Subject: Free-falling sampling frame for coastal plankton work

Hello,

Our marine institute studies plankton layers that are often less than half a metre thick. A frame lowered on a taut wire heaves with the ship and stirs them up. We need a tethered, slowly free-falling instrument frame with floats and twelve water bottles. We want the first one in our scientists' hands next season, and then two a year.

It works to 100 m in seawater and should fall slower than 0.3 m/s. Each bottle should bring back at least 0.4 litre, fired singly from the deck. All the bottle mouths must lie within 250 mm of height, so that one layer fills them. A power failure must not fire any.

It carries our acoustic profiler (160 mm across, 500 mm long, 17 kg), which needs open water diagonally below it. It also measures salinity, temperature, oxygen and chlorophyll, and light absorption in at least five colours, in both raw and filtered water. The light path has to be cleaned on deck without tools. One charge should last two hours.

Our stern gate is 1.5 m wide, and the frame may stand 2 m high without its sling. The davit limits it to 200 kg in air. In a rolling sea the sling pulls 3.5 kN straight up, or 2.5 kN leaning 40 degrees. The frame is hauled back by our 12 mm data tether, which can snatch at 2.5 kN. On deck it may reach 50 °C in the sun.

We can spend about 30,000 euros on each frame, instruments not included, so please avoid tooling that two a year can't repay. Our workshop welds, prints, turns and mills. Local firms do casting, moulding, forging, laser cutting, bending, rubber work, coating and circuit assembly.

Could you send us a proposal?

Regards,
Head of field instruments

# The design

**What the water and the ship ask**

The frame must be almost weightless in water, yet strong enough to swing from a davit. At 100 m the sea adds about 10 bar, or 1 N/mm². I take 177 kg as the mass estimate; 177 × 9.81 × 2 gives the 3.5 kN lift.

**Design decisions**

1. **Let it fall on a slack tether.** A winch-lowered frame would be simpler, but it passes the ship's heave to the water. Three 355 mm and four 240 mm trawl floats displace about 99 L and lift roughly 80 kg net. One sphere of that volume would be 574 mm across and sit on the lifting point. Seven floats leave the middle free, and fishing-trade floats suit the budget better than shaped foam. Six lead plates sit low in the foot. Each changes the net weight by 14 N.

2. **Put the instruments side by side.** Stacked on a slim mast, the data unit, CTD, profiler and one absorption meter take 370 + 470 + 500 + 719 = 2,059 mm, already over the height limit. I use a round cage on 400 mm radius hoops, with a square spine of four posts inside. The profiler's 45° face looks down and out between hoops and uprights.

3. **Weld the cage from 316 stock.** Aluminium would be lighter, but 6061 loses temper at each weld. Main hoops and round uprights are 12 mm rod; the spine, the braces and the three lowest hoops are 10 mm. Most plates are 4 mm. The battery plate is 8 mm. Diagonals lead a sideways sling pull down to the upper plates, and two struts stop the foot from swaying. The lifting eye is 10 mm plate. Its 70 mm deep beam sees about 24 N/mm² at 3.5 kN, even if its side wings carry nothing. The tether is shackled to one wing, 50 mm from the axis, so its plug takes no haul.

4. **Use twelve short bottles in one ring.** A slim 45 mm bore would need 400,000 / 1,590 = 252 mm of length before any cap. I choose 89 × 66 mm PVC hollow bar, 185 mm long. Between shut caps lie 155 mm of bore less two bosses, which leaves 0.47 L.

5. **Close the bottles without hinges.** Hinged lids need 24 aligned pivots. Instead, each cap is a ball of 43 mm radius in a 35° conical seat, pulled by a loop of silicone tube. The ball still seals when tilted 17°. The loop pulls with about 35 N shut and 115 N cocked.

6. **Hold with magnets and release with a pulse.** A central motor and cam would need a shaft seal and would fix the firing order. A coil that must stay energised would fire when power fails. Here a magnet holds each latch through a 1.2 mm sealed wall: 9 N × 61 mm = 0.55 N m. The lanyards pull with up to 105 N on a 2.5 mm lever, or 0.26 N m. A 3.8 A pulse cancels most of the magnet's pull, and the lanyards flip the latch. A slotted ring keeps their pull straight.

7. **Keep electronics dry and batteries wet.** Electronics sit in 6061 tubes with O-ringed plug caps. The largest tube, 160 mm with a 6.5 mm wall, collapses at about E/(4(1−ν²)) × (t/r)³ = 12 N/mm². A dry battery box would take 150 × 255 mm × 1 N/mm² = 38 kN on one side. I fill a 10 mm PVC box with oil and fit a 250 ml compensator, against an estimated 50 ml of shrinkage.

8. **Make the absorption meters easy to clean.** Two cases stand 275 mm apart on 12 mm steel rods, with an acetal flow tube between them. Pull two clips, slide the sleeves back and the tube lifts out. One meter draws through a 0.2 micron filter. A wheel with six filters turns between lamp and window. Bringing its 25 g to 7 turns a second in 0.2 s takes about 0.002 N m; the gear motor is rated at 0.006, and its own bushes carry the wheel.

9. **Separate aluminium from the steel cage.** All aluminium housings but the release's lie on acetal saddles and rubber pads under steel bands. One saddle shape fits 62 to 160 mm. Each aluminium cap and flange has a zinc anode.

10. **Make the battery hard to misplug.** The battery lead has two-pin plugs that fit no instrument port. Jumpers leave the tops of the housings; five run down in a tied bundle and the rest are tied to the cage. Intake hoses rise to their sensors, so air moves on with the flow. A deck button cuts pumps, wheel motors and coils; the latches stay held.

**Making two a year**

- Rod and flat bar: sawn, or ring-rolled for hoops, then TIG welded. Mitres let the braces meet the posts closely.
- Cage plates: laser-cut flat, with their bolt holes.
- Pressure tubes: drawn stock, bored only at the ends. Caps: turned, ported on the mill and hard anodised; the CTD's are painted white.
- Bottles, caps and valve bosses: turned PVC. The bosses are solvent-cemented.
- Release head: turned PVC, with milled forks and coil pockets.
- Saddles: milled acetal. Battery collars: laser-cut rubber.
- Battery case: milled half from each end, so its foot is a separate, cemented piece.
- Board brackets: laser-cut 5052 sheet, bent once.
- Bought: instruments, pumps, floats, connectors, optics, chain, clamps, seals and fasteners.

No piece we make needs a mould or die of its own. That choice, the common tube ends and the hingeless caps serve the price.

**Assembly and service**

1. Weld and pickle the cage.
2. Build the release and raise it under the tray; four screws hold it.
3. Fit trim weights, saddles and the battery box.
4. Close the housings on the bench, lower them into the cage and band them.
5. Fit pumps, bottles, cords, cables and hoses.
6. Rope on the floats, pin the sling, and plug in the tether last.

Two notches under each housing lip take a screwdriver. Latches are reset and caps cocked by hand.

**Check against the brief**

- **Stern gate, 1.5 m:** met; a 1.27 m circle encloses the green floats.
- **Height, 2 m:** met; 1.80 m to the foam block on a float.
- **Mass, 200 kg:** to be tested on a scale; estimate 177 kg, or 183 kg with full bottles.
- **Fall below 0.3 m/s:** to be tested. The net weight should be about 20 N, so a 14 N plate is a coarse step; thinner ones must be added. The drag area must reach 20 / (0.5 × 1,025 × 0.3²) = 0.43 m², which is still to be worked out. The package may lean about 5°, too much for the bottle mouths.
- **Depth, 100 m:** to be tested under pressure. The thin walls over the PVC coil pockets are the spot to watch: 0.75 × 1 × (6.55 / 1.2)² = 22 N/mm² without the potted coil's support.
- **Twelve samples of 0.4 L:** met for volume, 0.47 L each; the caps' seal is to be tested with full bottles.
- **Mouths within 250 mm:** met upright, at 185 mm, but missed at a 5° lean: 185 × cos 5° + 992 × sin 5° = 271 mm across the ring. Lead or foam must be moved until the lean is under 3.7°.
- **Single firing, and no firing without power:** to be tested. With the whole ring cocked, neighbouring magnets may cut a latch's hold to 0.38 N m. A weak battery leaves more magnet pull during a pulse, so all twelve must fire on the bench at 11.5 V, and at whatever voltage is left after two hours' load.
- **Sling loads:** to be proof-tested. The leaning pull governs, with an estimated 150 N/mm² in the uprights, against 316's yield of about 205. Rolling repeats it, so weld fatigue has to be calculated too.
- **Tether snatch, 2.5 kN:** to be proof-tested; bearing in the wing is 2,500 / (10 × 10) = 25 N/mm².
- **Two hours on a charge:** to be tested; 9 Ah / 3.2 A = 2.8 h, less what a lead battery loses at that rate. Its maker's curve must show 2 × 3.2 = 6.4 Ah there, or larger blocks are needed.
- **Profiler's view:** to be tested in water.
- **Other measurements:** met; one sensor reads temperature and conductivity, which with the CTD's pressure reading gives salinity, and oxygen and chlorophyll have their own.
- **Five colours, raw and filtered:** met; six filters in each of two meters.
- **Cleaning without tools:** to be tested on the rigged frame. Two clips free each flow tube, but its hoses stay on and must flex as it lifts out.
- **50 °C on deck:** to be tested for the PVC pieces and the oil-filled box. The acetal flow path stays free: 1.2 mm of play / 0.026 mm/K allows 46 K above 20 °C.
- **30,000 euros:** not costed; the parts and shop hours must be priced before release.
- **First frame next season:** not shown; delivery times of the bought parts have to be asked for.

design.py (build123d, millimetres) builds the pieces and their assembly, and ends with product, the parts list, where each made piece names the folder of its shop programs. Its other words: bodies: what moves as one, the first standing still; joins: how the copies of a body hold; joints: a tree, each at 0 in the pose drawn; cables: drawn only; order: each copy with the way it comes from, and how far; show: about six seconds of the product at work; yearly: how many are made in a year; spec: the ratings, loads, sizes and flows of such a product; drives: what moves each axis. Part 1 of 5:

FILE: design.py
"""Tethered slow free-fall ocean profiler: a welded cage under seven floats, with instruments and twelve sampling bottles."""

import math

from build123d import *


UP, DOWN = (Align.CENTER, Align.CENTER, Align.MIN), (Align.CENTER, Align.CENTER, Align.MAX)
FLIP = Rot(180, 0, 0)
PITCH = {1.6: 0.35, 3: 0.5, 4: 0.7, 5: 0.8, 6: 1, 8: 1.25}
CLEAR = {1.6: 1.8, 3: 3.4, 4: 4.5, 5: 5.5, 6: 6.6}


def sin(degrees):
    return math.sin(math.radians(degrees))


def cos(degrees):
    return math.cos(math.radians(degrees))


def polar(radius, degrees):
    return radius * cos(degrees), radius * sin(degrees)


# Cage: 316 rod, flat bar and plate, TIG welded. Azimuths count from +x.
ROD, THIN_ROD, PLATE = 12, 10, 4
EDGE_BREAK, BAR_EDGE_R = 0.4, 0.5  # what is too long to tumble: the rails are chamfered, and the flat bars have round edges and chamfered holes
HOOP_R, HOOP_Z = 400, (490, 835, 1180, 1500)
CORNERS, SIDES = (-45, 45, 135, -135), (-90, 0, 90, 180)
UPRIGHT_R, CAGE_TOP = HOOP_R - ROD, HOOP_Z[-1] + ROD / 2
UPRIGHT_L = CAGE_TOP - THIN_ROD
STAY_AZ, STAY_L = -163, HOOP_Z[3] - HOOP_Z[2] + ROD
CARRIER_R, CARRIER_Z = UPRIGHT_R + (ROD + THIN_ROD) / 2, (182, 302)
GUARD_DIP = 42  # the guard hoop lies against the lowest main hoop, outside and below it
GUARD_R, GUARD_Z = HOOP_R + ROD * cos(GUARD_DIP), HOOP_Z[0] - ROD * sin(GUARD_DIP)
CLIP_AZ = (-123, -163, -23, 100)
CLIP_BOLT, CLIP_SPAN, CLIP_SEAT, CLIP_T = 6, 18, 15, 7
BAR_W, BAR_T, BAR_HOLE, BAR_PITCH, BAR_FIRST, BAR_HOLES = 30, 5, 7, 78, 43, 13
BAR_Z, BAR_BEVEL = HOOP_Z[0] - ROD / 2, 45  # the top end is bevelled under the floats
BAR_L, BAR_OUT = HOOP_Z[-1] - BAR_T / 2 - BAR_Z, math.sqrt((HOOP_R - ROD / 2) ** 2 - (BAR_W / 2) ** 2)
STRIP_Z, STRIP_L, STRIP_HOLES, STRIPS = 1165, 315, 4, ((-45, 264), (135, 240))
SPINE_R, SPINE_Z, SPINE_L = 147, 640, 860
SPINE = SPINE_R * cos(45)
PLATE_H, PLATE_Z = 80, (655, 1107)
PLATE_IN, PLATE_OUT = SPINE_R + THIN_ROD / 2, UPRIGHT_R - ROD / 2
STATIONS, STATION_Z = (215, 275), 30  # where saddles lie along the radial plates; three rear plates have spare holes
BOX_PLATE_T, BOX_PLATE_H, BOX_STATIONS = 8, 60, (256, 304)  # the plate that the battery box is bolted to
SPARE_BOLTS = ((48, 50), (60, 38))  # in the front plate
RAIL_W, RAIL_SADDLE, CTD_SADDLES = 50, 255, (60, 340)
RAIL_Z = PLATE_Z[0] + PLATE_H
RAIL_L = PLATE_Z[1] - RAIL_Z
KNEE_SLOPE, KNEE_Z = 33, 649
FOOT_SLOPE, FOOT_MITRE, FOOT_Z = 63, 60, 380
BRACE_SLOPE, BRACE_Z = 46, 1411  # a diagonal in each face of the spine leads a side pull on the eye down to the upper plates
TRAY_R, TRAY_Z, TRAY_H, TRAY_POST_Z, TRAY_POST_L, SPOKE_Z = 195, 380, 100, 300, 183, 476
STRUT_AZ, STRUT_Z = CORNERS[2:], TRAY_POST_Z + TRAY_POST_L  # two struts behind the battery box tie the tray to the spine, so that the foot can't sway
TRAY, TRAY_HOLES_X, TRAY_OPENING = TRAY_R * cos(45), -45, 104
FLOOR_Z, SPOKE_IN = TRAY_Z - PLATE, TRAY_R + THIN_ROD / 2
HANGER_W, HANGER_L, HANGER_R, HANGER_X, HANGER_HOLES_Z = 40, 116, 5, (-104, 60), 40
EYE_AZ, EYE_T, EYE_Z, EYE_BEAM, EYE_H, EYE_R, EYE_HOLE = 135, 10, 1420, 70, 110, 32, 22  # for a 16 mm shackle pin
SHACKLE_PIN, SHACKLE_D, SHACKLE_GAP, SHACKLE_L, SHACKLE_EYE = 16, 13, 26, 48, 32
HAUL_PIN, HAUL_D, HAUL_GAP, HAUL_L, HAUL_EYE = 10, 8, 16, 32, 20  # the tether's shackle
HAUL_HOLE, HAUL_X, HAUL_Y, HAUL_LEAN = 12, 50, 52, 35  # its place in a wing of the eye
CHAIN_D, CHAIN_PITCH, CHAIN_W, CHAIN_LEANS = 10, 28, 36, [40] * 5 + [30, 20, 10] + [0] * 5  # DIN 766; each link's angle from upright
END_LINK_D, END_LINK_PITCH, END_LINK_W = 12, 66, 64  # an oblong end link, 40 wide inside, which the shackle's eye passes

# Floats and their ropes
RED_D, RED_WALL, RED_BORE, RED_BEAD, RED_R, RED_AZ = 355, 11, 30, 0.6, 252, (-90, 180, 0)
RED_Z = HOOP_Z[3] + math.sqrt(((RED_D + ROD) / 2 + RED_BEAD) ** 2 - (HOOP_R - RED_R) ** 2)
REST_OUT, REST_L = SPINE + THIN_ROD, 214  # a red float lies between the top hoop and a rod across the spine, however slack its rope
REST_Z = RED_Z - math.sqrt(((RED_D + THIN_ROD) / 2 + RED_BEAD) ** 2 - (RED_R - REST_OUT) ** 2)
RED_FLARE, ROPE, HITCH_AZ = 22, 14, (43, 41)
RED_SEAM_W, RED_RING_R, GREEN_SEAM_W = 18, 58, 12
KNOT_TURNS, KNOT_AZ, KNOT_OUT, KNOT_TAIL = ((14, 17), (26, 11), (33, 0)), -129, 45, 75  # radius and place of each turn
HITCH_R = (ROD + ROPE) / 2 + 0.1
FOAM_BLOCK, FOAM_AZ, FOAM_TILT, FOAM_SUNK = (85, 70, 60), -134, 45, 10  # taped onto the right float
GREEN_D, GREEN_WALL, GREEN_R, GREEN_Z, GREEN_AZ = 240, 8, 516, 1415, (-155, -64.5, -4, 137)
EAR_AZ, EAR_T, EAR_R, EAR_HOLE, EAR_GAP, LASHING = 13.5, 16, 15, 14, 25, 5

# Bottles: PVC hollow bar, 0.47 L between the caps
BOTTLE_D, BOTTLE_L, BOTTLE_Z, MOUTH_D, RIM_R = 89, 185, 150, 78, 2
BOTTLE_BORE, FLARE = 66, 35  # the seat is a cone at this angle to the axis
MOUTH_GROOVE_D, MOUTH_GROOVE_Z, MOUTH_GROOVE_W, CAP_RING, CAP_CORD = 75.6, 3.9, 4, 69, 3.5  # the seat's lip overhangs the O-ring and keeps it
BOTTLE_AZ = (-179, -154, -104.5, -88, -71.5, -55, 10.5, 27, 75, 108.5, 125, 162)
SEAT_W, SEAT_H, SEAT_T, SEAT_L = 30, 10, 3, 130
SEAT_BACK = CARRIER_R + THIN_ROD / 2
BOTTLE_R = SEAT_BACK + SEAT_H + math.sqrt((BOTTLE_D / 2) ** 2 - (SEAT_W / 2 - SEAT_T) ** 2)
BOTTLE_BAND_Z, BOTTLE_BAND_W = (72, 120), 20
VENT_Z, SPIGOT_Z, PORT_HOLE, BOSS_D, BOSS_L, BOSS_SUNK = 143, 34, 4, 20, 22, 8
VALVE_THREAD, VALVE_PITCH, VALVE_NOSE, VALVE_BORE, VALVE_CROSS, VALVE_CROSS_Z = 12, 1, 8, 4.5, 3, 4.5
KNOB_D, KNOB_Z, KNOB_H, NIPPLE_D, NIPPLE_L, VALVE_OPEN = 31, 24, 9, 9, 20, 1080
CAP_D, CAP_T, BALL_R, CAP_FLAT, CAP_BOSS, CAP_BOSS_L, CAP_BOSS_R = 84, 4, 43, 52, 30, 75, 3  # heights on a cap count from the centre of its ball
CAP_STEM, CAP_STEM_L, HOOK_HOLE, HOOK_Z = 14, 30, 5, 23
CORD, CORD_HOLE, CORD_Z, LANYARD = 6, 8, -67, 2
CORD_FLATS, CORD_FLAT_W, CORD_MOUTH_R = 26, 16, 3  # the cord's hole opens on two flats, with rounded mouths
HOOK_WIRE, HOOK_BOW, HOOK_EYE, HOOK_L, HOOK_RISE = 1.6, 10, 3, 42, (3, 45)  # the upper and lower hooks point at the fairlead
CAP_COCKED, CAP_OVER, CAP_REST = 95, 35, 52  # a cocked cap lies on the inboard rim, this far down its boss

# Pressure housings: 6061 tubes with plug caps, radial O-rings and radial screws
TUBE_WALL, WALL, SEAL_BORE_L, LIP, PLUG_L, PILOT_L, PILOT_STEP, PLUG_PLAY = 6.5, 6, 30, 10, 26, 11.5, 2.5, 0.16
SEAL_CORD, GLAND_Z, GLAND_W, GLAND_DEPTH, RAMP_L = 3.53, 17.5, 4.8, 2.8, 3.5  # the ring passes the screw holes 0.5 clear of the pilot bore
PRY_AZ, PRY_D, PRY_H, PRY_DEPTH = (90, 270), 25, 3, 4  # two notches under each lip take a screwdriver
RADIAL_Z, RADIAL_AZ, RADIAL_SINK, RADIAL_TAP = 7, (0, 120, 240), 9.6, 9
PORT, PORT_PITCH, PORT_TAP = 11.11, 1.27, 16  # 7/16-20 UNF; a bulkhead connector seals on the flat face, by an O-ring in its shoulder
PORT_SEAT, PORT_TAPER, PORT_NECK, PORT_NECK_L, PORT_RING, PORT_CORD = 12.4, 12, 9.25, 3.1, 8.92, 1.83  # SAE J1926 size 4, for vent plugs and the pressure sensor
BIG_PORT, BIG_PITCH = 19.05, 1.588  # 3/4-16 UNF
# Every aluminium cap and flange has its own zinc, in a bare thread; each tube is bonded to them by its radial screws, which seat in bare countersinks
ANODE_D, ANODE_H, ANODE_STUD, ANODE_STUD_L, ANODE_AT, DATA_ANODE_AT, SERVICE_PORT = 25, 15, 8, 10, (-20, 0), (14, 0), (21, 0)
PENCIL_D, PENCIL_H, PENCIL_STUD, PENCIL_STUD_L, PENCIL_TAP, PENCIL_AT = 16, 20, 6, 8, 9.5, (-19, 37)  # the slim anodes on the meters' flanges
DATA_D, DATA_L, DATA_Z = 160, 370, 872
FENDER_Z, FENDER_W, FENDER_T = 946, 32, 12
DATA_PORTS, TETHER_PORT = [polar(50, 36 * k) for k in range(-3, 4)], (-38, 0)
CTD_D, CTD_L, CTD_Z = 130, 470, 730
CTD_PORTS = [polar(36, 30 + 60 * k) for k in range(6)]
CASE_D, CASE_L = 102, 200
PLUG_H, TETHER_PLUG_H, SLEEVE_Z, ELBOW_AZ, ELBOW_Z, ELBOW_D, ELBOW_L = 75, 168, (12, 126), 50, 159, 14, 28
SOCKET_D, SOCKET_H, POWER_SOCKET_D, BIG_SOCKET_D = 15.5, 30, 24, 44
UNION_L, UNION_THREAD, UNION_SHOULDER, UNION_COLLAR, UNION_NECK = 24, 8, 4, 41, 36  # a locking sleeve is a union nut on a collar of its plug
CONTACTS, CONTACT_R, CONTACT_D, CONTACT_L = 8, 13, 2.5, 9  # the tether's plug is free after 10 mm of lift, and has 17 under the float

# Board chassis
SHEET, BEND_R, STANDOFF_L, STANDOFF_D, BOARD_T, BOARD_HOLE = 1.5, 1.5, 8, 4.2, 1.6, 3.2
DECK_R, DECK_BACK, DECK_W, DECK_H, DECK_POSTS, DECK_LIFT = 41, -26, 66, 126, ((36, 0), (-14, 33), (-14, -33)), 15
WINDOW_W, WINDOW_H, WINDOW_Z = 14, 22, 28
SMALL_BOARD, SMALL_HOLES, SMALL_Z = (62, 80), (52, 70), 83
FOOT_BACK, FOOT_FRONT, FOOT_W, FOOT_SCREWS, NECK_H = -12, 22, 44, ((10, 12), (10, -12)), 45
SMALL_FRONT, SMALL_FOOT_W, SMALL_SCREWS, SMALL_NECK_H, FOOT_TAP = 16, 28, ((6, 8), (6, -8)), 22, 10
LARGE_BOARD, LARGE_HOLES, LARGE_Z = (90, 110), (80, 100), 125
DATA_SOCKETS = [(-30, -39), (-10, -39), (10, -39), (30, -39), (-30, -22), (-10, -22), (10, -22), (30, -22)]
CTD_SOCKETS = [(-22, -39), (0, -39), (22, -39), (-22, -22), (0, -22), (22, -22), (0, 46)]
DATA_WIRING, CTD_WIRING = (7, 3, 2, 5, 1, 0, 4, 6), (1, 0, 3, 5, 2, 4)  # the socket that each port goes to; the tether's is last
LAMP_SOCKETS = {"port": (0, 33), "lamp": (-14, -20), "motor": (12, -20), "link": (0, -30), "reference": (-24, 8), "index": (23, 8)}
DETECTOR_SOCKETS = {"diode": (-14, -20), "link": (0, -30)}
RELEASE_SOCKETS = {"port": (0, -33.5), "coils": ((0, 34), (0, 26))}
SOCKET_PITCH, SOCKET_TOP = 2.5, 8.6  # JST XH
POWER_PITCH, POWER_TOP = 3.96, 11.1  # JST VH, for the battery and the release's feed
FINE_PITCH, FINE_TOP = 2, 7.6  # JST PH, for the reference diode, so that its plug and the lamp's can't be swapped

# Absorption meters: two cases joined by rods, with a flow tube between them
METER_Z, METER_GAP, FLANGE_T, BEAM_X, METER_TURN = 947, 275, 12, 21, (-100, -60)
TIE_D, TIE_Y, TIE_TAP, CONDUIT_BORE, CONDUIT_X = 12, 35, 16, 6, -34
STUB_SUNK, STUB_LEAD_IN, STUB_RING, STUB_GROOVE_D, STUB_GROOVE_Z = 10, 0.8, 9.5, 9.7, 3.5  # tie rods and conduit seal in the flanges like pistons
THIN_CORD, THIN_GROOVE_W, THIN_GLAND = 1.5, 2, 1.15  # the meter's O-rings
GLASS_D, GLASS_T, GLASS_BEVEL, GLASS_SUNK, GLASS_RING, APERTURE = 25, 12, 2, 1, 19, 16.2
BEZEL_D, BEZEL_T, BEZEL_L, BEZEL_LIP, BEZEL_RING_Z, BEZEL_SCREW_R, BEZEL_GRIP = 52, 3, 10.5, 23, 6.5, 20.5, 0.14
FLOW_D, FLOW_BORE, FLOW_END, NECK_D, NECK_RING, NECK_RING_Z = 40, 13.5, 19, 32, 29.5, 34  # heights count from a flange
SLIDER_D, SLIDER_L, SLIDER_BORE, FLOW_PORT_Z, FLOW_PORT_AZ, BARB_THREAD, BARB_PITCH = 50, 39, 32.2, 14, 160, 12, 1.5  # the flow sleeves
KEEPER_D, KEEPER_T, KEEPER_MOUTH, KEEPER_TAB = 44, 10, 31, 29  # the clips that keep them apart
KEEPER_PLAY = 0.3  # at each face of a clip: the acetal outgrows the tie rods by 0.026 mm/K, and is free up to 65 C
LINER_D, LINER_BORE, LINER_GAP, LINER_RING, LINER_RING_Z = 13, 10, 3, 12.5, 23  # quartz, with air behind it, so that scattered light is reflected on
CUBE, REFERENCE_DIODE, DIODE_D, DIODE_L, DIFFUSER_T, SPACER_BORE, SPACER_NOSE_L = 10, (2, 4, 4.5), 16, 6, 1.5, 6, 4
INDEX_Y, INDEX_D, INDEX_T, HALL_THREAD, HALL_GAP, HALL_L, LEAD_WAY, LEAD_WAY_AT = -23, 4, 2, 5, 1, 16, 6, (30, -17)
GROMMET_BORE, GROMMET_D, GROMMET_LIP = 4, 9, 1.5
WHEEL_D, WHEEL_T, HUB_D, HUB_L, HUB_GAP, FILTER_D, FILTER_T, FILTER_CLEAR, FILTERS = 58, 3.5, 10, 5, 2, 12, 2, 10, 6
MOTOR_W, MOTOR_H, MOTOR_GEARS, MOTOR_CAN, MOTOR_BACK, MOTOR_SCREWS = 12, 10, 9, 15, 32, 9  # N20 gear motor
SHAFT_D, SHAFT_FLAT, SHAFT_L, MOTOR_BOSS = 3, 2.5, 10, 4
SLEEVE_D, SLEEVE_L, SLEEVE_THREAD, SLEEVE_PITCH, SLEEVE_STUD, SLEEVE_BORE = 16, 30, 10, 0.75, 7, 6
LAMP_D, LAMP_Z, LAMP_L, LAMP_SCREW_Z, LENS_SEAT, LENS_T = 8, 17, 21, 24, 2, 3  # the filament stands at the focus of the lens

# Release: twelve magnetically held latches under a sealed head, inside a ring that leads each lanyard straight to its latch
HEAD_D, HEAD_T, HEAD_SCREW_R, LATCHES, LATCH_PHASE = 192, 14, 61, 12, 15
INSERT_D, INSERT_L, INSERT_HOLE_L, INSERT_SUNK = 5, 6, 8.5, 0.2
HEAD_PRY_AZ, HEAD_PRY_W, HEAD_PRY_R = (45, 225), 10, (52, 65)
FORK_IN, FORK_H, FORK_W, FORK_SLOT, FORK_SLOT_IN = 86, 11, 14, 6.6, 84
PIVOT_R, PIVOT_DROP, PIN_D, PIN_L, PIN_HOLE = 92, 5.6, 3, 14, 3.2
COIL_R, COIL_D, COIL_L, COIL_WALL, COIL_OHMS = 31, 13, 25, 1.2, 2.5  # a pulse of 3.8 A leaves about 1 N of the magnet's pull
LATCH_T, LATCH_H, LATCH_TAIL, LATCH_SWING = 6, 10, 71, 90
FINGER_X, FINGER_W, FINGER_L, FINGER_HOOK, CROOK_Y = 7, 4, 11, 1.5, -1.5  # the finger's rake draws the eye into the crook, where 45 to 105 N turn a latch with 0.11 to 0.26 N m
MAGNET_D, MAGNET_H, MAGNET_PULL = 12, 6, 9  # through the wall an N45 disc pulls the coil's 6 mm core with 9 N, and holds the latch with 0.55 N m; all have the same pole up
FAIRLEAD_R, FAIRLEAD_T, FAIRLEAD_H, FAIRLEAD_HOLE, FAIRLEAD_SINK, FAIRLEAD_SLOT = 124, 4, 30, 8, 10, 3

# Saddles, pads and bands
SADDLE_W, SADDLE_H, SADDLE_T, TROUGH_W, TROUGH_DEPTH, SADDLE_PITCH = 56, 60, 22, 40, 8, 40
BAND_W, BAND_T, BAND_WAY, BAND_WAY_DEPTH, PAD_W, PAD_T, PAD_STRETCH, PAD_BITE = 12.7, 0.7, 14, 1.2, 24, 1, 0.4, 0.25  # a tight band bites into the rubber
BACKING_T, BACKING_X, BACKING_Z, BACKING_CUT, BACKING_SINK, PACKER = 8, (203, 358), (-35, 108), 25, 13.6, 70
WASHER_BORE, WASHER_D, WASHER_T = 6.4, 12, 1.6  # ISO 7089 M6
BACKING_BOLTS = [(s, STATION_Z + side * SADDLE_PITCH / 2) for s, side in ((232, 1), (324, 1), (324, -1))]

# Bought instruments
SONAR_D, SONAR_L, SONAR_Z = 160, 500, 850
SONAR_SLANT, SONAR_TURN, SONAR_FACE, SONAR_HEAD_L = 45, 130, (20, 0, 60), 170  # its slanted face looks down and out between hoops and uprights, into free water
TRANSDUCERS, TRANSDUCER_R, TRANSDUCER_D, TRANSDUCER_H = 6, 36, 32, 5
FLUOR_D, FLUOR_HEAD, FLUOR_HEAD_L, FLUOR_L, FLUOR_Z, FLUOR_FOOT, FLUOR_FOOT_Z = 74, 92, 136, 388, 862, 100, (14, 36)
PROBE_D, OXYGEN_L, OXYGEN_Z, CELL_L, CELL_Z, CAPSULE_L, CAPSULE_Z = 62, 150, 191, 290, 230, 130, 645
PUMP_D, PUMP_L, PUMP_HEAD, PUMP_HEAD_L, PUMP_PAD, PUMP_OFF, PUMP_BAND_Z = 42, 172, 46, 30, 2, 42, (1089, 1040, 1061)
PUMP_Z, PUMP_TURN, BLOCK_W, BLOCK_H, BAR_BLOCK = (1056, 1020, 1012), (110, 6), 14, 20, 6
HOSE, HOSE_BORE, HOSE_TAIL = 17, 13, 24
HOSE_CLIP_W, HOSE_CLIP_BACK = 9, 14  # a clip lies behind its tail's ridge, this far from the tip

# Battery box: oil-filled, with a compensator on its lid
BOX_W, BOX_D, BOX_H, BOX_R, BOX_WALL, BOX_S, BOX_Z, BOX_EDGE_R = 150, 140, 255, 12, 10, 255, 522, 4
BOX_SEAM_Z, BOX_SPIGOT_T, BOX_SPIGOT_H, CEMENT_GAP = 60, 5, 8, 0.1  # the foot is cemented into the case, under the lower strap
BOX_BOSS, BOX_BOSS_LAND, BOX_TAP, BOX_DRILLED = 10, 6, 13.5, 15.5  # the back wall is thickened for four blind threads
BOX_BAND_Z, BAND_TAIL, WORM_SLOT, WORM_PITCH, WORM_SLOTS = 722, 55, (1.5, 7), 4, 28
BUCKLE, BUCKLE_X = (20, 5, 18), -42
LID_T, LID_RECESS, LID_RECESS_W, BOX_PLUG_Z, BOX_TAPES = 18, 3, 16, 232, ((181, 38), (48, 14))
LID_SPIGOT, LID_PLAY, LID_GLAND_Z, LID_RING, LID_TAP = 10, 0.2, 2.5, 145.6, 12  # the lid bears on the rim and seals by an O-ring round its spigot
LID_SCREWS = [(s * (BOX_W - BOX_WALL) / 2, 0) for s in (1, -1)] + [(0, s * (BOX_D - BOX_WALL) / 2) for s in (1, -1)]
LID_PORT, LID_BLADDER, LID_BLEEDER, LID_CHAMFER = (-18, 16), (22, -26), (50, 44), 2
BLADDER_D, BLADDER_H = 72, 80  # 250 ml for 2.2 L of oil, which shrinks 50 ml between deck and depth
BATTERY, BATTERY_TAB, BATTERY_TABS, CELL_PITCH, CELL_OPENING = (56, 98, 118), (4.8, 0.8, 6), ((-18, -39), (18, 39)), 32, 8  # two standard 6 V 9 Ah blocks stand upright, side by side
COLLAR_T, COLLAR_SQUEEZE, COLLAR_CORNER, COLLAR_Z = 20, 1, 12, (20, 95)
HOLDER, HOLDER_AT, HOLDER_EAR, HOLDER_EAR_T, HOLDER_TAP = (12, 30, 18), (38, 14), 22, 3, 10.5
WEIGHT, WEIGHTS, WEIGHT_Y, WEIGHT_HOLES = (240, 60, 10), 6, -104, (-108, 108)  # under the middle red float; one plate changes the net weight by 14 N

# Harness
TETHER, JUMPER, LEAD = 12, 8, 4
GRIP_AZ, GRIP_D, GRIP_CORD, GRIP_EYE, GRIP_LEGS_L, GRIP_L = 60, 15, 5, 22, 105, 335  # the hauling grip lies slack over the top hoop, behind the floats
BUNDLE_S, LANES, LANE_R, TIE_Z, SPACER_TIE_Z = 190, 5, 7, (1040, 1300), 1060  # the bundle lies against the slotted plate
TIE_W, TIE_T, TIE_HEAD, BUNDLE_R = 4.8, 1.3, (5.6, 8, 7.9), LANE_R + JUMPER / 2
TIE_SLOT, TIE_SLOT_Z = (3, 6), 70


def half_section(points):
    """A turned piece's half section, from (radius, height) points."""
    with BuildSketch(Plane.XZ) as section:
        Polygon(*points, align=None)
    return section.sketch


def hole(d, depth):
    with Locations((0, 0, -depth)):
        Cylinder(d / 2, depth + 0.2, align=UP, mode=Mode.SUBTRACT)


def countersink(d):
    with Locations((0, 0, -d / 2)):
        Cone(0, d / 2 + 0.5, d / 2 + 0.5, align=UP, mode=Mode.SUBTRACT)


def tapped(d, depth, pitch=None, drilled=None):
    """A thread at its major diameter, over its tap drill."""
    pitch = pitch or PITCH[d]
    hole(d, depth)
    hole(tap_drill(d, pitch), drilled or depth + 3 * pitch)


def tap_drill(d, pitch=None):
    return round((d - (pitch or PITCH[d])) * 20) / 20


def radially(az, radius, z):
    """A place on a cylinder, with z pointing outward, x round it and y up."""
    return wall(az, radius, 0, z)


def wall(az, out, along, z):
    """A place on an upright plane that faces az: z is its normal, x runs along it and y is up."""
    return Plane((out * cos(az) - along * sin(az), out * sin(az) + along * cos(az), z), (-sin(az), cos(az), 0), (cos(az), sin(az), 0)).location


def taut(circles, grow=0):
    """What a taut strap encloses when it runs anticlockwise round (x, y, radius) circles."""
    ring = [(Vector(x, y), r + grow) for x, y, r in circles]
    normals = [math.degrees(math.atan2(b.Y - a.Y, b.X - a.X) - math.acos((ra - rb) / (b - a).length)) for (a, ra), (b, rb) in zip(ring, ring[1:] + ring[:1])]
    with BuildSketch() as area:
        with BuildLine():
            for k, (centre, r) in enumerate(ring):
                after, r_after = ring[(k + 1) % len(ring)]
                if r:
                    CenterArc(centre, r, normals[k - 1], (normals[k] - normals[k - 1]) % 360)
                Line(centre + Vector(polar(r, normals[k])), after + Vector(polar(r_after, normals[k])))
        make_face()
    return area.sketch


# ---- Cage ----


def hoop(radius, rod):
    with BuildPart() as ring:
        Torus(radius, rod / 2)
    return ring.part


def make_main_hoop():
    return hoop(HOOP_R, ROD)


def make_base_hoop():
    return hoop(UPRIGHT_R, THIN_ROD)


def make_carrier_hoop():
    return hoop(CARRIER_R, THIN_ROD)


def make_guard_hoop():
    return hoop(GUARD_R, ROD)


def rod(d, length, mitre=0):
    """A sawn rod along z, both ends cut parallel."""
    with BuildPart() as piece:
        with Locations((0, 0, -d)):
            Cylinder(d / 2, length + 2 * d, align=UP)
        for z, keep in ((0, Keep.TOP), (length, Keep.BOTTOM)):
            split(bisect_by=Plane((0, 0, z), z_dir=(-sin(mitre), 0, cos(mitre))), keep=keep)
    return piece.part


SPOKE_L, KNEE_L = PLATE_OUT - SPOKE_IN, (PLATE_OUT - PLATE_IN) / cos(KNEE_SLOPE)
FOOT_GAP = THIN_ROD / 2 * sin(FOOT_SLOPE - FOOT_MITRE) / cos(FOOT_MITRE)  # the weld fills this wedge
FOOT_L = (PLATE_OUT - SPOKE_IN - 2 * FOOT_GAP) / cos(FOOT_SLOPE)
BRACE_L = (2 * SPINE - THIN_ROD) / cos(BRACE_SLOPE)
STRUT_LEAN = math.degrees(math.atan2(TRAY_R - SPINE_R, SPINE_Z - STRUT_Z))
STRUT_L = (SPINE_Z - STRUT_Z) / cos(STRUT_LEAN)


def make_upright():
    return rod(ROD, UPRIGHT_L)


def make_stay():
    return rod(ROD, STAY_L)


def make_spine_post():
    return rod(THIN_ROD, SPINE_L)


def make_tray_post():
    return rod(THIN_ROD, TRAY_POST_L)


def make_spoke():
    return rod(THIN_ROD, SPOKE_L)


def make_knee_brace():
    return rod(THIN_ROD, KNEE_L, KNEE_SLOPE)


def make_foot_brace():
    return rod(THIN_ROD, FOOT_L, FOOT_MITRE)


def make_spine_brace():
    return rod(THIN_ROD, BRACE_L, BRACE_SLOPE)


def make_tray_strut():
    return rod(THIN_ROD, STRUT_L, STRUT_LEAN)


def make_float_rest():
    return rod(THIN_ROD, REST_L)


def bar_holes(count):
    return [BAR_FIRST + BAR_PITCH * k for k in range(count)]


def bar_mouths(count):
    return [Pos(0, y, z) * side for z, side in ((BAR_T, Pos()), (0, FLIP)) for y in bar_holes(count)]


def flat_bar(length, count, bevel=0):
    with BuildPart() as bar:
        with BuildSketch():
            Rectangle(BAR_W, length + BAR_T, align=(Align.CENTER, Align.MIN))
            with Locations([(0, y) for y in bar_holes(count)]):
                Circle(BAR_HOLE / 2, mode=Mode.SUBTRACT)
        extrude(amount=BAR_T)
        fillet(bar.edges().filter_by(Axis.Y), BAR_EDGE_R)
        with Locations(bar_mouths(count)):
            countersink(BAR_HOLE + 2 * EDGE_BREAK)
        split(bisect_by=Plane((0, length, BAR_T / 2), z_dir=(0, cos(bevel), -sin(bevel))), keep=Keep.BOTTOM)
    return bar.part


def make_perforated_upright():
    return flat_bar(BAR_L, BAR_HOLES, BAR_BEVEL)


def make_perforated_strip():
    return flat_bar(STRIP_L, STRIP_HOLES)


def saddle_holes(x, y):
    return [(x, y - SADDLE_PITCH / 2), (x, y + SADDLE_PITCH / 2)]


def drilled_plate(width, height, holes=(), thickness=PLATE, corner=0):
    with BuildPart() as plate:
        with BuildSketch() as outline:
            Rectangle(width, height, align=(Align.CENTER, Align.MIN))
            if corner:
                fillet(outline.vertices().group_by(Axis.Y)[0], corner)
            if holes:
                with Locations(holes):
                    Circle(CLEAR[6] / 2, mode=Mode.SUBTRACT)
        extrude(amount=thickness)
    return plate.part


def radial_plate(holes, slots=(), height=PLATE_H, thickness=PLATE):
    with BuildPart() as plate:
        with BuildSketch():
            with Locations((PLATE_IN, 0)):
                Rectangle(PLATE_OUT - PLATE_IN, height, align=(Align.MIN, Align.MIN))
            with Locations(holes):
                Circle(CLEAR[6] / 2, mode=Mode.SUBTRACT)
            if slots:
                with Locations(slots):
                    RectangleRounded(*TIE_SLOT, 1, mode=Mode.SUBTRACT)
        extrude(amount=thickness)
    return plate.part


def make_radial_plate():
    return radial_plate(saddle_holes(STATIONS[1], STATION_Z))


def make_slotted_plate():
    return radial_plate(saddle_holes(STATIONS[0], STATION_Z), [(BUNDLE_S + s * (BUNDLE_R + TIE_SLOT[0] / 2), TIE_SLOT_Z) for s in (1, -1)])


BOX_BOLTS = [at for s in BOX_STATIONS for at in saddle_holes(s, STATION_Z)]


def make_battery_plate():
    return radial_plate(saddle_holes(STATIONS[0], STATION_Z) + BOX_BOLTS, height=BOX_PLATE_H, thickness=BOX_PLATE_T)


def make_meter_plate():
    return radial_plate(BACKING_BOLTS)


def make_spine_plate():
    return drilled_plate(2 * SPINE - THIN_ROD, PLATE_H, saddle_holes(0, PLATE_H / 2))


def make_front_plate():
    return drilled_plate(2 * SPINE - THIN_ROD, PLATE_H, list(SPARE_BOLTS))


RAIL_HOLES, CTD_RAIL_HOLES = saddle_holes(0, RAIL_SADDLE), [at for y in CTD_SADDLES for at in saddle_holes(0, y)]


def rail(holes):
    with BuildPart() as plate:
        add(drilled_plate(RAIL_W, RAIL_L, holes))
        chamfer(plate.edges().filter_by(Plane.XY), EDGE_BREAK)
    return plate.part


def make_rail():
    return rail(RAIL_HOLES)


def make_ctd_rail():
    return rail(CTD_RAIL_HOLES)


def make_tray_wall():
    return drilled_plate(2 * TRAY - THIN_ROD, TRAY_H)


def make_sensor_wall():
    return drilled_plate(2 * TRAY - THIN_ROD, TRAY_H, saddle_holes(TRAY_HOLES_X, TRAY_H / 2))


def make_hanger():
    return drilled_plate(HANGER_W, HANGER_L, saddle_holes(0, HANGER_HOLES_Z), corner=HANGER_R)


HEAD_SCREWS = [polar(HEAD_SCREW_R, az) for az in SIDES]


def make_tray_floor():
    with BuildPart() as floor:
        with BuildSketch():
            Rectangle(2 * TRAY + PLATE, 2 * TRAY + PLATE)
            with GridLocations(2 * TRAY, 2 * TRAY, 2, 2):
                Rectangle(THIN_ROD + 1, THIN_ROD + 1, mode=Mode.SUBTRACT)  # notches for the posts
            Circle(TRAY_OPENING / 2, mode=Mode.SUBTRACT)
            with Locations(HEAD_SCREWS + [(x, WEIGHT_Y) for x in WEIGHT_HOLES]):
                Circle(CLEAR[6] / 2, mode=Mode.SUBTRACT)
            with GridLocations(1.4 * TRAY, 0.6 * TRAY, 2, 2):
                Circle(6, mode=Mode.SUBTRACT)  # drains
        extrude(amount=PLATE)
    return floor.part


EYE_REACH = SPINE_R - THIN_ROD / 2


def make_lifting_eye():
    with BuildPart() as eye:
        with BuildSketch() as outline:
            Rectangle(2 * EYE_REACH, EYE_BEAM, align=(Align.CENTER, Align.MIN))
            Rectangle(2 * EYE_R, EYE_H, align=(Align.CENTER, Align.MIN))
            with Locations((0, EYE_H)):
                Circle(EYE_R)
                Circle(EYE_HOLE / 2, mode=Mode.SUBTRACT)
            fillet([v for v in outline.vertices() if abs(abs(v.X) - EYE_R) + abs(v.Y - EYE_BEAM) < 0.01], 15)
        extrude(amount=EYE_T)
    return eye.part


def make_eye_wing():
    with BuildPart() as wing:
        with BuildSketch():
            with Locations((EYE_T / 2, 0)):
                Rectangle(EYE_REACH - EYE_T / 2, EYE_BEAM, align=(Align.MIN, Align.MIN))
            with Locations((HAUL_X, HAUL_Y)):
                Circle(HAUL_HOLE / 2, mode=Mode.SUBTRACT)
        extrude(amount=EYE_T)
    return wing.part


def u_rod(d, span, leg):
    """A rod bent to a U in the xz plane: its bow is centred on the origin and its legs point to -z."""
    with BuildPart() as bow:
        with BuildLine(Plane.XZ):
            Line((-span / 2, -leg), (-span / 2, 0))
            ThreePointArc((-span / 2, 0), (0, span / 2), (span / 2, 0))
            Line((span / 2, 0), (span / 2, -leg))
        with BuildSketch(Plane.XY.offset(-leg)):
            with Locations((-span / 2, 0)):
                Circle(d / 2)
        sweep()
    return bow.part


def make_clip_bolt():
    return u_rod(CLIP_BOLT, CLIP_SPAN, CLIP_SEAT + CLIP_T + 8)


def make_clip_bridge():
    with BuildPart() as bridge:
        with BuildSketch(Plane.XY.offset(-CLIP_SEAT)):
            SlotCenterToCenter(CLIP_SPAN, 14)
            with GridLocations(CLIP_SPAN, 0, 2, 1):
                Circle(CLEAR[6] / 2, mode=Mode.SUBTRACT)
        extrude(amount=-CLIP_T)
        with Locations(Pos(0, 0, -ROD) * Rot(90, 0, 0)):
            Cylinder(ROD / 2 + 0.03, 20, mode=Mode.SUBTRACT)
    return bridge.part


def d_shackle(pin, d, gap, length, eye):
    span = gap + d
    with BuildPart() as shackle:
        with Locations((0, 0, length)):
            add(u_rod(d - 0.2, span, length - 0.625 * pin))
        with Locations([Pos(s * span / 2, 0, 0) * Rot(0, 90, 0) for s in (1, -1)]):
            Cylinder(eye / 2, d)
        with Locations(Rot(0, 90, 0)):
            Cylinder(pin / 2, 2 * span, mode=Mode.SUBTRACT)
    return shackle.part


def shackle_pin(d, reach):
    with BuildPart() as pin:
        Cylinder(d / 2, 2 * reach)
        with BuildSketch(Plane.XY.offset(reach)):
            RegularPolygon(round(0.7 * d), 6, major_radius=False)
        extrude(amount=d / 2)
    return pin.part


def make_shackle():
    return d_shackle(SHACKLE_PIN, SHACKLE_D, SHACKLE_GAP, SHACKLE_L, SHACKLE_EYE)


def make_shackle_pin():
    return shackle_pin(SHACKLE_PIN, SHACKLE_GAP / 2 + SHACKLE_D)


def make_tether_shackle():
    return d_shackle(HAUL_PIN, HAUL_D, HAUL_GAP, HAUL_L, HAUL_EYE)


def make_tether_shackle_pin():
    return shackle_pin(HAUL_PIN, HAUL_GAP / 2 + HAUL_D)


def chain_link(d, pitch, width):
    r = (width - d) / 2
    side = (pitch + d) / 2 - r
    with BuildPart() as link:
        with BuildLine(Plane.XZ):
            Line((-r, 0), (-r, side))
            ThreePointArc((-r, side), (0, side + r), (r, side))
            Line((r, side), (r, -side))
            ThreePointArc((r, -side), (0, -side - r), (-r, -side))
            Line((-r, -side), (-r, 0))
        with BuildSketch():
            with Locations((-r, 0)):
                Circle(d / 2)
        sweep()
    return link.part.solid()


def make_lifting_chain():
    end_link, link = chain_link(END_LINK_D, END_LINK_PITCH, END_LINK_W), chain_link(CHAIN_D, CHAIN_PITCH, CHAIN_W)
    links, end = [], Vector()
    for k, lean in enumerate(CHAIN_LEANS):
        step = Vector(sin(lean), 0, cos(lean)) * ((CHAIN_PITCH if k else END_LINK_PITCH) - 0.02)
        links.append(Pos(end + step / 2) * Rot(0, lean, 0) * Rot(0, 0, 90 * (k % 2)) * (link if k else end_link))
        end += step
    return Part(links)


# ---- Floats ----


def make_red_float():
    """A centre-hole trawl float: a shell with a flared tube through it, a welded seam round its equator and one round each mouth."""
    with BuildPart() as shell:
        with BuildSketch(Plane.XZ) as section:
            for radius, bore, mode in ((RED_D / 2, RED_BORE / 2, Mode.ADD), (RED_D / 2 - RED_WALL, RED_BORE / 2 + RED_WALL, Mode.SUBTRACT)):
                with BuildSketch(mode=mode) as side:
                    Circle(radius)
                    with Locations((bore, 0)):
                        Rectangle(RED_D, 2 * RED_D, align=(Align.MIN, Align.CENTER), mode=Mode.INTERSECT)
                    fillet([v for v in side.vertices() if abs(v.X - bore) < 0.01], RED_FLARE if mode == Mode.ADD else RED_FLARE - RED_WALL)
            with Locations((RED_D / 2, 0)):
                Rectangle(2 * RED_BEAD, RED_SEAM_W)
            with Locations([(RED_RING_R, s * math.sqrt((RED_D / 2 - 1) ** 2 - RED_RING_R ** 2)) for s in (1, -1)]):
                Circle(1 + RED_BEAD)
        revolve(axis=Axis.Z)
    return shell.part


def make_float_rope():
    """It lies in a float's bore, is knotted at each mouth and is hitched to the top hoop; x is outward from the cage's axis."""
    middle, turn = Vector(RED_R, 0, RED_Z), ROPE - 2
    lie = middle + (Vector(HOOP_R, 0, HOOP_Z[3]) - middle).normalized() * (RED_BORE - ROPE) / 2
    flare_r = RED_BORE / 2 + RED_FLARE
    knot = math.sqrt((RED_D / 2 - RED_FLARE) ** 2 - flare_r ** 2) + math.sqrt((RED_FLARE + ROPE / 2) ** 2 - (flare_r - turn) ** 2)
    bend, end = lie + Vector(0, knot + 30), Vector(*polar(HOOP_R, HITCH_AZ[0]), HOOP_Z[3] + HITCH_R)
    way = (end - bend).normalized()
    with BuildPart() as half:
        with BuildLine() as path:
            FilletPolyline(lie, bend, end, radius=30)
        with BuildSketch(Plane(lie, z_dir=(0, 1, 0))):
            Circle(ROPE / 2 - 0.2)
        sweep(path=path.line)
        with Locations([Rot(0, 0, az) * Pos(HOOP_R, 0, HOOP_Z[3]) * Rot(90, 0, 0) * Rot(0, 0, 180) for az in HITCH_AZ]):
            Torus(HITCH_R, ROPE / 2)
        with Locations([Plane(end - way * back, z_dir=way).location * Rot(14, 0, 0) for back in (40, 56, 72)] + [Pos(middle) * Pos(0, knot) * Rot(90, 0, 0) * Rot(0, 0, 180)]):
            Torus(turn, ROPE / 2)  # turns of the knots
        mirror(about=Plane.XZ)
    return half.part


def make_rope_knot():
    """The spare rope takes a last turn round the hoop and is wound into a ball on its own tail; z is outward from the cage's axis."""
    turns = sorted({(r, KNOT_OUT + s * z) for r, z in KNOT_TURNS for s in (1, -1)}, key=lambda turn: turn[1])
    with BuildPart() as knot:
        with BuildSketch(Plane.XZ):
            Polygon((0, turns[0][1]), *turns, (0, turns[-1][1]), align=None)
            with Locations(turns):
                Circle(ROPE / 2 - 0.2)
        revolve(axis=Axis.Z)
        Cylinder(ROPE / 2 - 0.2, KNOT_OUT, align=UP)
        with Locations(Pos(0, -HITCH_R) * Rot(0, 90, 0)):
            Torus(HITCH_R, ROPE / 2)
    return knot.part


def make_foam_block():
    """Hollowed to sit on a float whose centre is the origin."""
    with BuildPart() as block:
        with Locations((0, 0, RED_D / 2 - FOAM_SUNK)):
            Box(*FOAM_BLOCK, align=UP)
        fillet(block.edges().filter_by(Axis.Z) + block.edges().group_by(Axis.Z)[-1], 8)
        Sphere(RED_D / 2, rotation=(90, 0, 0), mode=Mode.SUBTRACT)
    return block.part


EAR_AIM = Vector(HOOP_R * cos(EAR_AZ) - GREEN_R, 0, HOOP_Z[3] - GREEN_Z)
EAR_HOOP = Vector(EAR_AIM.length, HOOP_R * sin(EAR_AZ))  # where the hoop passes an ear, in the plane of the ears
EAR_EYE = EAR_HOOP - Vector(EAR_GAP, 0)


def make_green_float():
    """A two-ear trawl float; the ears lie in the xy plane and point to +x."""
    with BuildPart() as shell:
        Sphere(GREEN_D / 2, rotation=(0, 90, 0))
        with Locations(Rot(0, 90, 0)):
            Cylinder(GREEN_D / 2 + 0.5, GREEN_SEAM_W)  # weld bead
        for side in (1, -1):
            extrude(taut([(EAR_EYE.X, side * EAR_EYE.Y, EAR_R), (35, side * 55, 50)]), EAR_T / 2, both=True)
            with Locations((EAR_EYE.X, side * EAR_EYE.Y)):
                Cylinder(EAR_HOLE / 2, EAR_T, mode=Mode.SUBTRACT)
        Sphere(GREEN_D / 2 - GREEN_WALL, mode=Mode.SUBTRACT)
    return shell.part


def make_lashing():
    """A loop of cord through an ear and round the hoop, with its knot."""
    r, inner, outer = EAR_T / 2 + LASHING - 1, 0.7 - EAR_GAP, (ROD + LASHING) / 2 + 0.1
    with BuildPart() as loop:
        with BuildLine(Plane.XZ) as path:
            Line((outer - r, r), (inner + r, r))
            ThreePointArc((inner + r, r), (inner, 0), (inner + r, -r))
            Line((inner + r, -r), (outer - r, -r))
            ThreePointArc((outer - r, -r), (outer, 0), (outer - r, r))
        with BuildSketch(Plane((outer - r, 0, r), z_dir=(-1, 0, 0))):
            Circle(LASHING / 2)
        sweep(path=path.line)
        with Locations((-8, 0, r + 2.5)):
            Sphere(LASHING)
    return loop.part


def make_tether_grip():
    """An eye, two legs and a woven stocking on the tether, along x; the tether leaves sideways between the legs."""
    bore, eye = TETHER + 0.4, (GRIP_EYE + GRIP_CORD) / 2
    with BuildPart() as grip:
        with Locations(Rot(90, 0, 0)):
            Torus(eye, GRIP_CORD / 2)
        with Locations([Pos(0.8 * eye, 0, s * (bore + GRIP_CORD - 0.6) / 2) * Rot(0, 90, 0) for s in (1, -1)]):
            Cylinder(GRIP_CORD / 2 - 0.5, GRIP_LEGS_L + 5, align=UP)
        with Locations(Pos(GRIP_L, 0, 0) * Rot(0, 90, 0)):
            Cylinder(GRIP_D / 2, GRIP_L - GRIP_LEGS_L, align=DOWN)
            hole(bore, GRIP_L - GRIP_LEGS_L)
    return grip.part


def cable_tie(circles):
    """Drawn tight round the circles, with its ratchet head on the +x side of the first."""
    with BuildPart() as tie:
        extrude(taut(circles, TIE_T), TIE_W / 2, both=True)
        with Locations((circles[0][0] + circles[0][2] + TIE_T / 2, 0)):
            Box(*TIE_HEAD, align=(Align.MIN, Align.CENTER, Align.CENTER))
        extrude(taut(circles), TIE_W, both=True, mode=Mode.SUBTRACT)
    return tie.part


def side_tie(rod_d, d):
    """Round a rod on the z axis and a cable that lies along it on +x."""
    return cable_tie([((rod_d + d) / 2, 0, d / 2), (0, 0, rod_d / 2)])


def cross_tie(rod_d, d):
    """Aslant round the place where a cable crosses a rod."""
    rod_y, y = [size / 2 / cos(45) - size / 2 + TIE_W / 2 for size in (rod_d, d)]
    return cable_tie([((rod_d + d) / 2, -y, d / 2), ((rod_d + d) / 2, y, d / 2), (0, rod_y, rod_d / 2), (0, -rod_y, rod_d / 2)])


def make_hose_tie():
    return side_tie(ROD, HOSE)


def make_hose_cross_tie():
    return cross_tie(THIN_ROD, HOSE)


def make_jumper_tie():
    return side_tie(THIN_ROD, JUMPER)


def make_jumper_cross_tie():
    return cross_tie(THIN_ROD, JUMPER)


def make_hoop_tie():
    return cross_tie(ROD, JUMPER)


def make_harness_tie():
    """Round the bundle and through the slots of the plate on -x."""
    return cable_tie([(0, 0, BUNDLE_R), (-BUNDLE_R - PLATE, BUNDLE_R, 0), (-BUNDLE_R - PLATE, -BUNDLE_R, 0)])


BUNDLE_OFF = Vector(BUNDLE_S - SPINE_R, PLATE / 2 + BUNDLE_R)  # from the spine post, along and across the slotted plate


def make_spacer_tie():
    """A figure of eight: one loop round the spine post, one round the bundle, and its two strands side by side between them."""
    with BuildPart() as tie:
        with BuildSketch():
            SlotCenterPoint(BUNDLE_OFF / 2, BUNDLE_OFF, 2 * TIE_T)
            for at, r in ((Vector(), THIN_ROD / 2), (BUNDLE_OFF, BUNDLE_R)):
                with Locations(at):
                    Circle(r + TIE_T)
                    Circle(r, mode=Mode.SUBTRACT)
        extrude(amount=TIE_W / 2, both=True)
        with Locations(BUNDLE_OFF + Vector(BUNDLE_R + TIE_T / 2, 0)):
            Box(*TIE_HEAD, align=(Align.MIN, Align.CENTER, Align.CENTER))
    return tie.part


def make_bundle_tie():
    r = BUNDLE_R - PAD_BITE
    with BuildPart() as tie:
        Cylinder(r + TIE_T, TIE_W)
        with Locations((r, 0)):
            Box(*TIE_HEAD, align=(Align.MIN, Align.CENTER, Align.CENTER))
        Cylinder(r, TIE_W, mode=Mode.SUBTRACT)
    return tie.part


# ---- Bottles ----


def make_bottle_seat():
    with BuildPart() as seat:
        with BuildSketch():
            Rectangle(SEAT_W, SEAT_H, align=(Align.CENTER, Align.MIN))
            with Locations((0, SEAT_T)):
                Rectangle(SEAT_W - 2 * SEAT_T, SEAT_H, align=(Align.CENTER, Align.MIN), mode=Mode.SUBTRACT)
        extrude(amount=SEAT_L)
    return seat.part


FLARE_L = (MOUTH_D - BOTTLE_BORE) / 2 * cos(FLARE) / sin(FLARE)
BALL_Z = (BALL_R - MOUTH_D / 2 * cos(FLARE)) / sin(FLARE)  # a shut cap's centre stands so far beyond the rim

def make_bottle():
    out, bore = BOTTLE_D / 2, BOTTLE_BORE / 2
    with BuildPart() as bottle:
        with BuildSketch(Plane.XZ) as section:
            Polygon((bore, FLARE_L), (MOUTH_D / 2, 0), (out, 0), (out, BOTTLE_L), (MOUTH_D / 2, BOTTLE_L), (bore, BOTTLE_L - FLARE_L), align=None)
            fillet([v for v in section.vertices() if v.X > bore + 1], RIM_R)
            with Locations([(0, z) for z in (MOUTH_GROOVE_Z, BOTTLE_L - MOUTH_GROOVE_Z - MOUTH_GROOVE_W)]):
                Rectangle(MOUTH_GROOVE_D, MOUTH_GROOVE_W, align=(Align.CENTER, Align.MIN), mode=Mode.SUBTRACT)
        revolve(axis=Axis.Z)
        with Locations([radially(0, out, z) for z in (VENT_Z, SPIGOT_Z)]):
            hole(BOSS_D, BOSS_SUNK)
            hole(PORT_HOLE, out - bore + 1)
    return bottle.part


def on_ball(d):
    return d / 2, -math.sqrt(BALL_R ** 2 - (d / 2) ** 2)


CAP_EDGE_Z = on_ball(CAP_D)[1]
CAP_BACK_Z = CAP_EDGE_Z + CAP_T
CAP_BACK = [(CAP_D / 2, CAP_BACK_Z - 1), (CAP_D / 2 - 1, CAP_BACK_Z), (CAP_STEM / 2 + 4, CAP_BACK_Z + 2), (CAP_STEM / 2, CAP_BACK_Z + 6), (CAP_STEM / 2, CAP_STEM_L - 1), (CAP_STEM / 2 - 1, CAP_STEM_L), (0, CAP_STEM_L)]
CAP_FLAT_Z = on_ball(CAP_FLAT)[1]


def make_bottle_cap():
    """Its ball centres itself in the seat and seals at any tilt up to 17 degrees; the cord pulls on the far end of the boss and rights it."""
    with BuildPart() as cap:
        with BuildSketch(Plane.XZ) as section:
            Circle(BALL_R)
            with Locations((0, CAP_EDGE_Z)):
                Rectangle(BALL_R, CAP_EDGE_Z - CAP_FLAT_Z, align=(Align.MIN, Align.MAX), mode=Mode.INTERSECT)
            Polygon((0, -CAP_BOSS_L), (CAP_BOSS / 2, -CAP_BOSS_L), (CAP_BOSS / 2, CAP_EDGE_Z), on_ball(CAP_D), *CAP_BACK, align=None)
            fillet(section.vertices().group_by(Axis.Y)[0].sort_by(Axis.X)[-1], CAP_BOSS_R)
        revolve(axis=Axis.Z)
        with Locations([radially(az, CORD_FLATS / 2, CORD_Z) for az in (90, -90)]):
            Box(CAP_BOSS, CORD_FLAT_W, CAP_BOSS, align=UP, mode=Mode.SUBTRACT)
        with Locations(radially(90, CORD_FLATS / 2, CORD_Z)):
            hole(CORD_HOLE, CAP_BOSS)
        fillet(cap.edges(Select.LAST).filter_by(GeomType.CIRCLE), CORD_MOUTH_R)
        with Locations(radially(90, CAP_STEM / 2, HOOK_Z)):
            hole(HOOK_HOLE, CAP_STEM)
    return cap.part


HOOK_BOW_X = HOOK_BOW - 1.5  # the bow bears on both mouths of the hole in a cap's stem
HOOK_EYE_X = HOOK_BOW_X + HOOK_L - HOOK_WIRE - HOOK_BOW - HOOK_EYE


def make_snap_hook():
    """Pear-shaped spring wire with its gate hooked shut; the origin is in the stem's hole, and x points along the lanyard."""
    path = taut([(HOOK_BOW_X, 0, HOOK_BOW), (HOOK_EYE_X, 0, HOOK_EYE)]).wire()
    gate = path.edges().filter_by(GeomType.LINE)[0]
    with BuildPart() as hook:
        with BuildSketch(Plane(path @ 0, z_dir=path % 0)):
            Circle(HOOK_WIRE / 2)
        sweep(path=path)
        with Locations(Plane(gate @ 0.5, z_dir=gate % 0.5)):
            Cylinder(HOOK_WIRE, 2 * HOOK_WIRE)  # the gate's catch
    return hook.part


BOSS_R = BOSS_D / 2 - 0.05
BOSS_OUTSIDE = [(BOSS_R - 0.5, 0), (BOSS_R, 0.5), (BOSS_R, BOSS_L - 0.5), (BOSS_R - 0.5, BOSS_L)]


def make_port_boss():
    with BuildPart() as boss:
        revolve(half_section([(VALVE_THREAD / 2, 0), *BOSS_OUTSIDE, (VALVE_THREAD / 2, BOSS_L)]), Axis.Z)
    return boss.part


# A bleed valve: its cone shuts the port, and three turns open the way through the cross hole and the bore.
VALVE_THREAD_Z, VALVE_RELIEF, VALVE_RELIEF_W = 6.5, 10.4, 2
VALVE_STEM = [(0, -1), (PORT_HOLE / 2 - 1, -1), (VALVE_NOSE / 2, (VALVE_NOSE - PORT_HOLE) / 2), (VALVE_NOSE / 2, VALVE_THREAD_Z), (VALVE_THREAD / 2 - 0.8, VALVE_THREAD_Z), (VALVE_THREAD / 2, VALVE_THREAD_Z + 0.8), (VALVE_THREAD / 2, KNOB_Z), (KNOB_D / 2 - 1, KNOB_Z), (KNOB_D / 2, KNOB_Z + 1)]
KNOB_TOP = KNOB_Z + KNOB_H
VENT_TOP = [(KNOB_D / 2, KNOB_TOP - 2), (KNOB_D / 2 - 2, KNOB_TOP), (0, KNOB_TOP)]
SPIGOT_TOP = VENT_TOP[:2] + [(NIPPLE_D / 2, KNOB_TOP), (NIPPLE_D / 2, KNOB_TOP + NIPPLE_L - 3), (NIPPLE_D / 2 - 0.8, KNOB_TOP + NIPPLE_L), (0, KNOB_TOP + NIPPLE_L)]


def valve(top):
    with BuildPart() as screw:
        revolve(half_section(VALVE_STEM + top), Axis.Z)
        with BuildSketch(Plane.XY.offset(KNOB_Z)):
            Circle(VALVE_THREAD)
            Circle(VALVE_RELIEF / 2, mode=Mode.SUBTRACT)
        extrude(amount=-VALVE_RELIEF_W, mode=Mode.SUBTRACT)
        with Locations((0, 0, top[-1][1])):
            hole(VALVE_BORE, top[-1][1] - VALVE_CROSS_Z + VALVE_CROSS / 2)
        with Locations(radially(0, VALVE_NOSE / 2, VALVE_CROSS_Z)):
            hole(VALVE_CROSS, VALVE_NOSE)
    return screw.part


def make_vent():
    return valve(VENT_TOP)


def make_spigot():
    return valve(SPIGOT_TOP)


# ---- Pressure housings ----


def tube_mouth(d):
    """The bore from one end inward: a pilot that takes the screws, a ramp, the sealing bore, and the tube as drawn."""
    bore = d / 2 - WALL
    pilot = bore + PILOT_STEP / 2
    return [(pilot + 0.5, 0), (pilot, 0.5), (pilot, PILOT_L + 0.5), (bore, PILOT_L + 0.5 + RAMP_L), (bore, SEAL_BORE_L), (d / 2 - TUBE_WALL, SEAL_BORE_L + 1)]


def pressure_tube(d, length):
    mouth = tube_mouth(d)
    with BuildPart() as tube:
        revolve(half_section([*mouth[::-1], (d / 2, 0), (d / 2, length), *[(r, length - z) for r, z in mouth]]), Axis.Z)
        with Locations([radially(az, d / 2, z) for az in RADIAL_AZ for z in (RADIAL_Z, length - RADIAL_Z)]):
            hole(CLEAR[4], WALL + 1)
            countersink(RADIAL_SINK)
    return tube.part


def make_data_tube():
    return pressure_tube(DATA_D, DATA_L)


def make_ctd_tube():
    return pressure_tube(CTD_D, CTD_L)


def make_case_tube():
    return pressure_tube(CASE_D, CASE_L)


def pilot_r(d):
    return d / 2 - WALL + (PILOT_STEP - PLUG_PLAY) / 2


def gland_r(d):
    return d / 2 - WALL - GLAND_DEPTH


def plug_side(d, lip_d=None):
    """A cap's section from the axis of its inner face to the rim of its lip; z = 0 bears on the tube."""
    plug, pilot, lip = d / 2 - WALL - PLUG_PLAY / 2, pilot_r(d), (lip_d or d) / 2
    return [(0, -PLUG_L), (plug - 0.5, -PLUG_L), (plug, 1.4 - PLUG_L), (plug, -PILOT_L), (pilot, 1 - PILOT_L), (pilot, 0), (lip, 0)]


def lip_side(d, thickness=LIP):
    return [(d / 2, thickness - 1), (d / 2 - 1, thickness), (0, thickness)]


def gland(d):
    return half_section([(gland_r(d), -GLAND_Z), (d / 2, -GLAND_Z), (d / 2, -GLAND_Z - GLAND_W), (gland_r(d), -GLAND_Z - GLAND_W)])


def radial_places(d):
    return [radially(az, pilot_r(d), -RADIAL_Z) for az in RADIAL_AZ]


def radial_threads(d):
    with Locations(radial_places(d)):
        tapped(4, RADIAL_TAP)


def pry_places(d):
    return [polar(d / 2 - PRY_DEPTH + PRY_D / 2, az) for az in PRY_AZ]


def pry_notches(d):
    with Locations(pry_places(d)):
        Cylinder(PRY_D / 2, PRY_H, align=UP, mode=Mode.SUBTRACT)


PORT_SEAT_L = (PORT_SEAT - PORT) / 2 * cos(PORT_TAPER) / sin(PORT_TAPER)


def end_cap(d, ports=(), big_ports=(), anodes=(), inner_ports=(), mounts=(), seats=()):
    with BuildPart() as cap:
        revolve(half_section(plug_side(d) + lip_side(d)), Axis.Z)
        revolve(gland(d), Axis.Z, mode=Mode.SUBTRACT)
        radial_threads(d)
        pry_notches(d)
        for outside, places, thread, depth, pitch, drilled in cap_threads(ports, big_ports, anodes, inner_ports, mounts):
            with Locations([Pos(x, y, LIP) if outside else Pos(x, y, -PLUG_L) * FLIP for x, y in places]):
                tapped(thread, depth, pitch, drilled)
                if places == seats:
                    Cone(PORT / 2, PORT_SEAT / 2, PORT_SEAT_L, align=DOWN, mode=Mode.SUBTRACT)
    return cap.part


def cap_threads(ports=(), big_ports=(), anodes=(), inner_ports=(), mounts=(), **_):
    """Rows of (on the outer face, places, thread, depth, pitch, drilled depth)."""
    through = LIP + PLUG_L
    rows = [(True, ports, PORT, PORT_TAP, PORT_PITCH, through), (True, big_ports, BIG_PORT, PORT_TAP + 4, BIG_PITCH, through), (True, anodes, ANODE_STUD, 12, PITCH[8], 16),
            (False, inner_ports, PORT, PORT_TAP, PORT_PITCH, through), (False, mounts, 4, FOOT_TAP, PITCH[4], FOOT_TAP + 3)]
    return [row for row in rows if row[1]]


DATA_LID = dict(ports=DATA_PORTS, big_ports=[TETHER_PORT], anodes=[DATA_ANODE_AT], mounts=FOOT_SCREWS)
CTD_LID = dict(ports=CTD_PORTS, anodes=[(0, 0)], mounts=FOOT_SCREWS)
PLAIN_CAP = dict(ports=[SERVICE_PORT], seats=[SERVICE_PORT], anodes=[ANODE_AT])
CTD_BASE = dict(inner_ports=[SERVICE_PORT], seats=[SERVICE_PORT], anodes=[ANODE_AT])


def make_data_lid():
    return end_cap(DATA_D, **DATA_LID)


def make_data_base():
    return end_cap(DATA_D, **PLAIN_CAP)


def make_ctd_lid():
    return end_cap(CTD_D, **CTD_LID)


def make_ctd_base():
    return end_cap(CTD_D, **CTD_BASE)


def make_case_cap():
    return end_cap(CASE_D, **PLAIN_CAP)


def grid(size):
    return [(sx * size[0] / 2, sy * size[1] / 2) for sx in (-1, 1) for sy in (-1, 1)]


def deck_foot():
    with BuildSketch() as foot:
        Circle(DECK_R)
        with Locations((DECK_BACK + SHEET + BEND_R + 3, 0)):
            Rectangle(2 * DECK_R, 2 * DECK_R, align=(Align.MAX, Align.CENTER), mode=Mode.SUBTRACT)
            Rectangle(3, DECK_W, align=(Align.MAX, Align.CENTER))
        for places, d in ((DECK_POSTS, CLEAR[3]), ([(0, 0)], MOTOR_BOSS + 0.2), ([(MOTOR_SCREWS / 2, 0), (-MOTOR_SCREWS / 2, 0)], CLEAR[1.6]), ([(BEAM_X, 0)], SLEEVE_THREAD + 0.2),
                          ([(0, INDEX_Y)], HALL_THREAD + 0.2), ([LEAD_WAY_AT], LEAD_WAY)):
            with Locations(list(places)):
                Circle(d / 2, mode=Mode.SUBTRACT)
    return foot.sketch


def deck_leg():
    with BuildSketch() as leg:
        with Locations((0, SHEET + BEND_R)):
            Rectangle(DECK_W, DECK_H - SHEET - BEND_R, align=(Align.CENTER, Align.MIN))
        fillet(leg.vertices().group_by(Axis.Y)[-1], 3)
        with Locations((0, WINDOW_Z)):
            SlotOverall(WINDOW_H, WINDOW_W, rotation=90, mode=Mode.SUBTRACT)
        with Locations([(x, y + SMALL_Z) for x, y in grid(SMALL_HOLES)]):
            Circle(STANDOFF_D / 2, mode=Mode.SUBTRACT)
    return leg.sketch
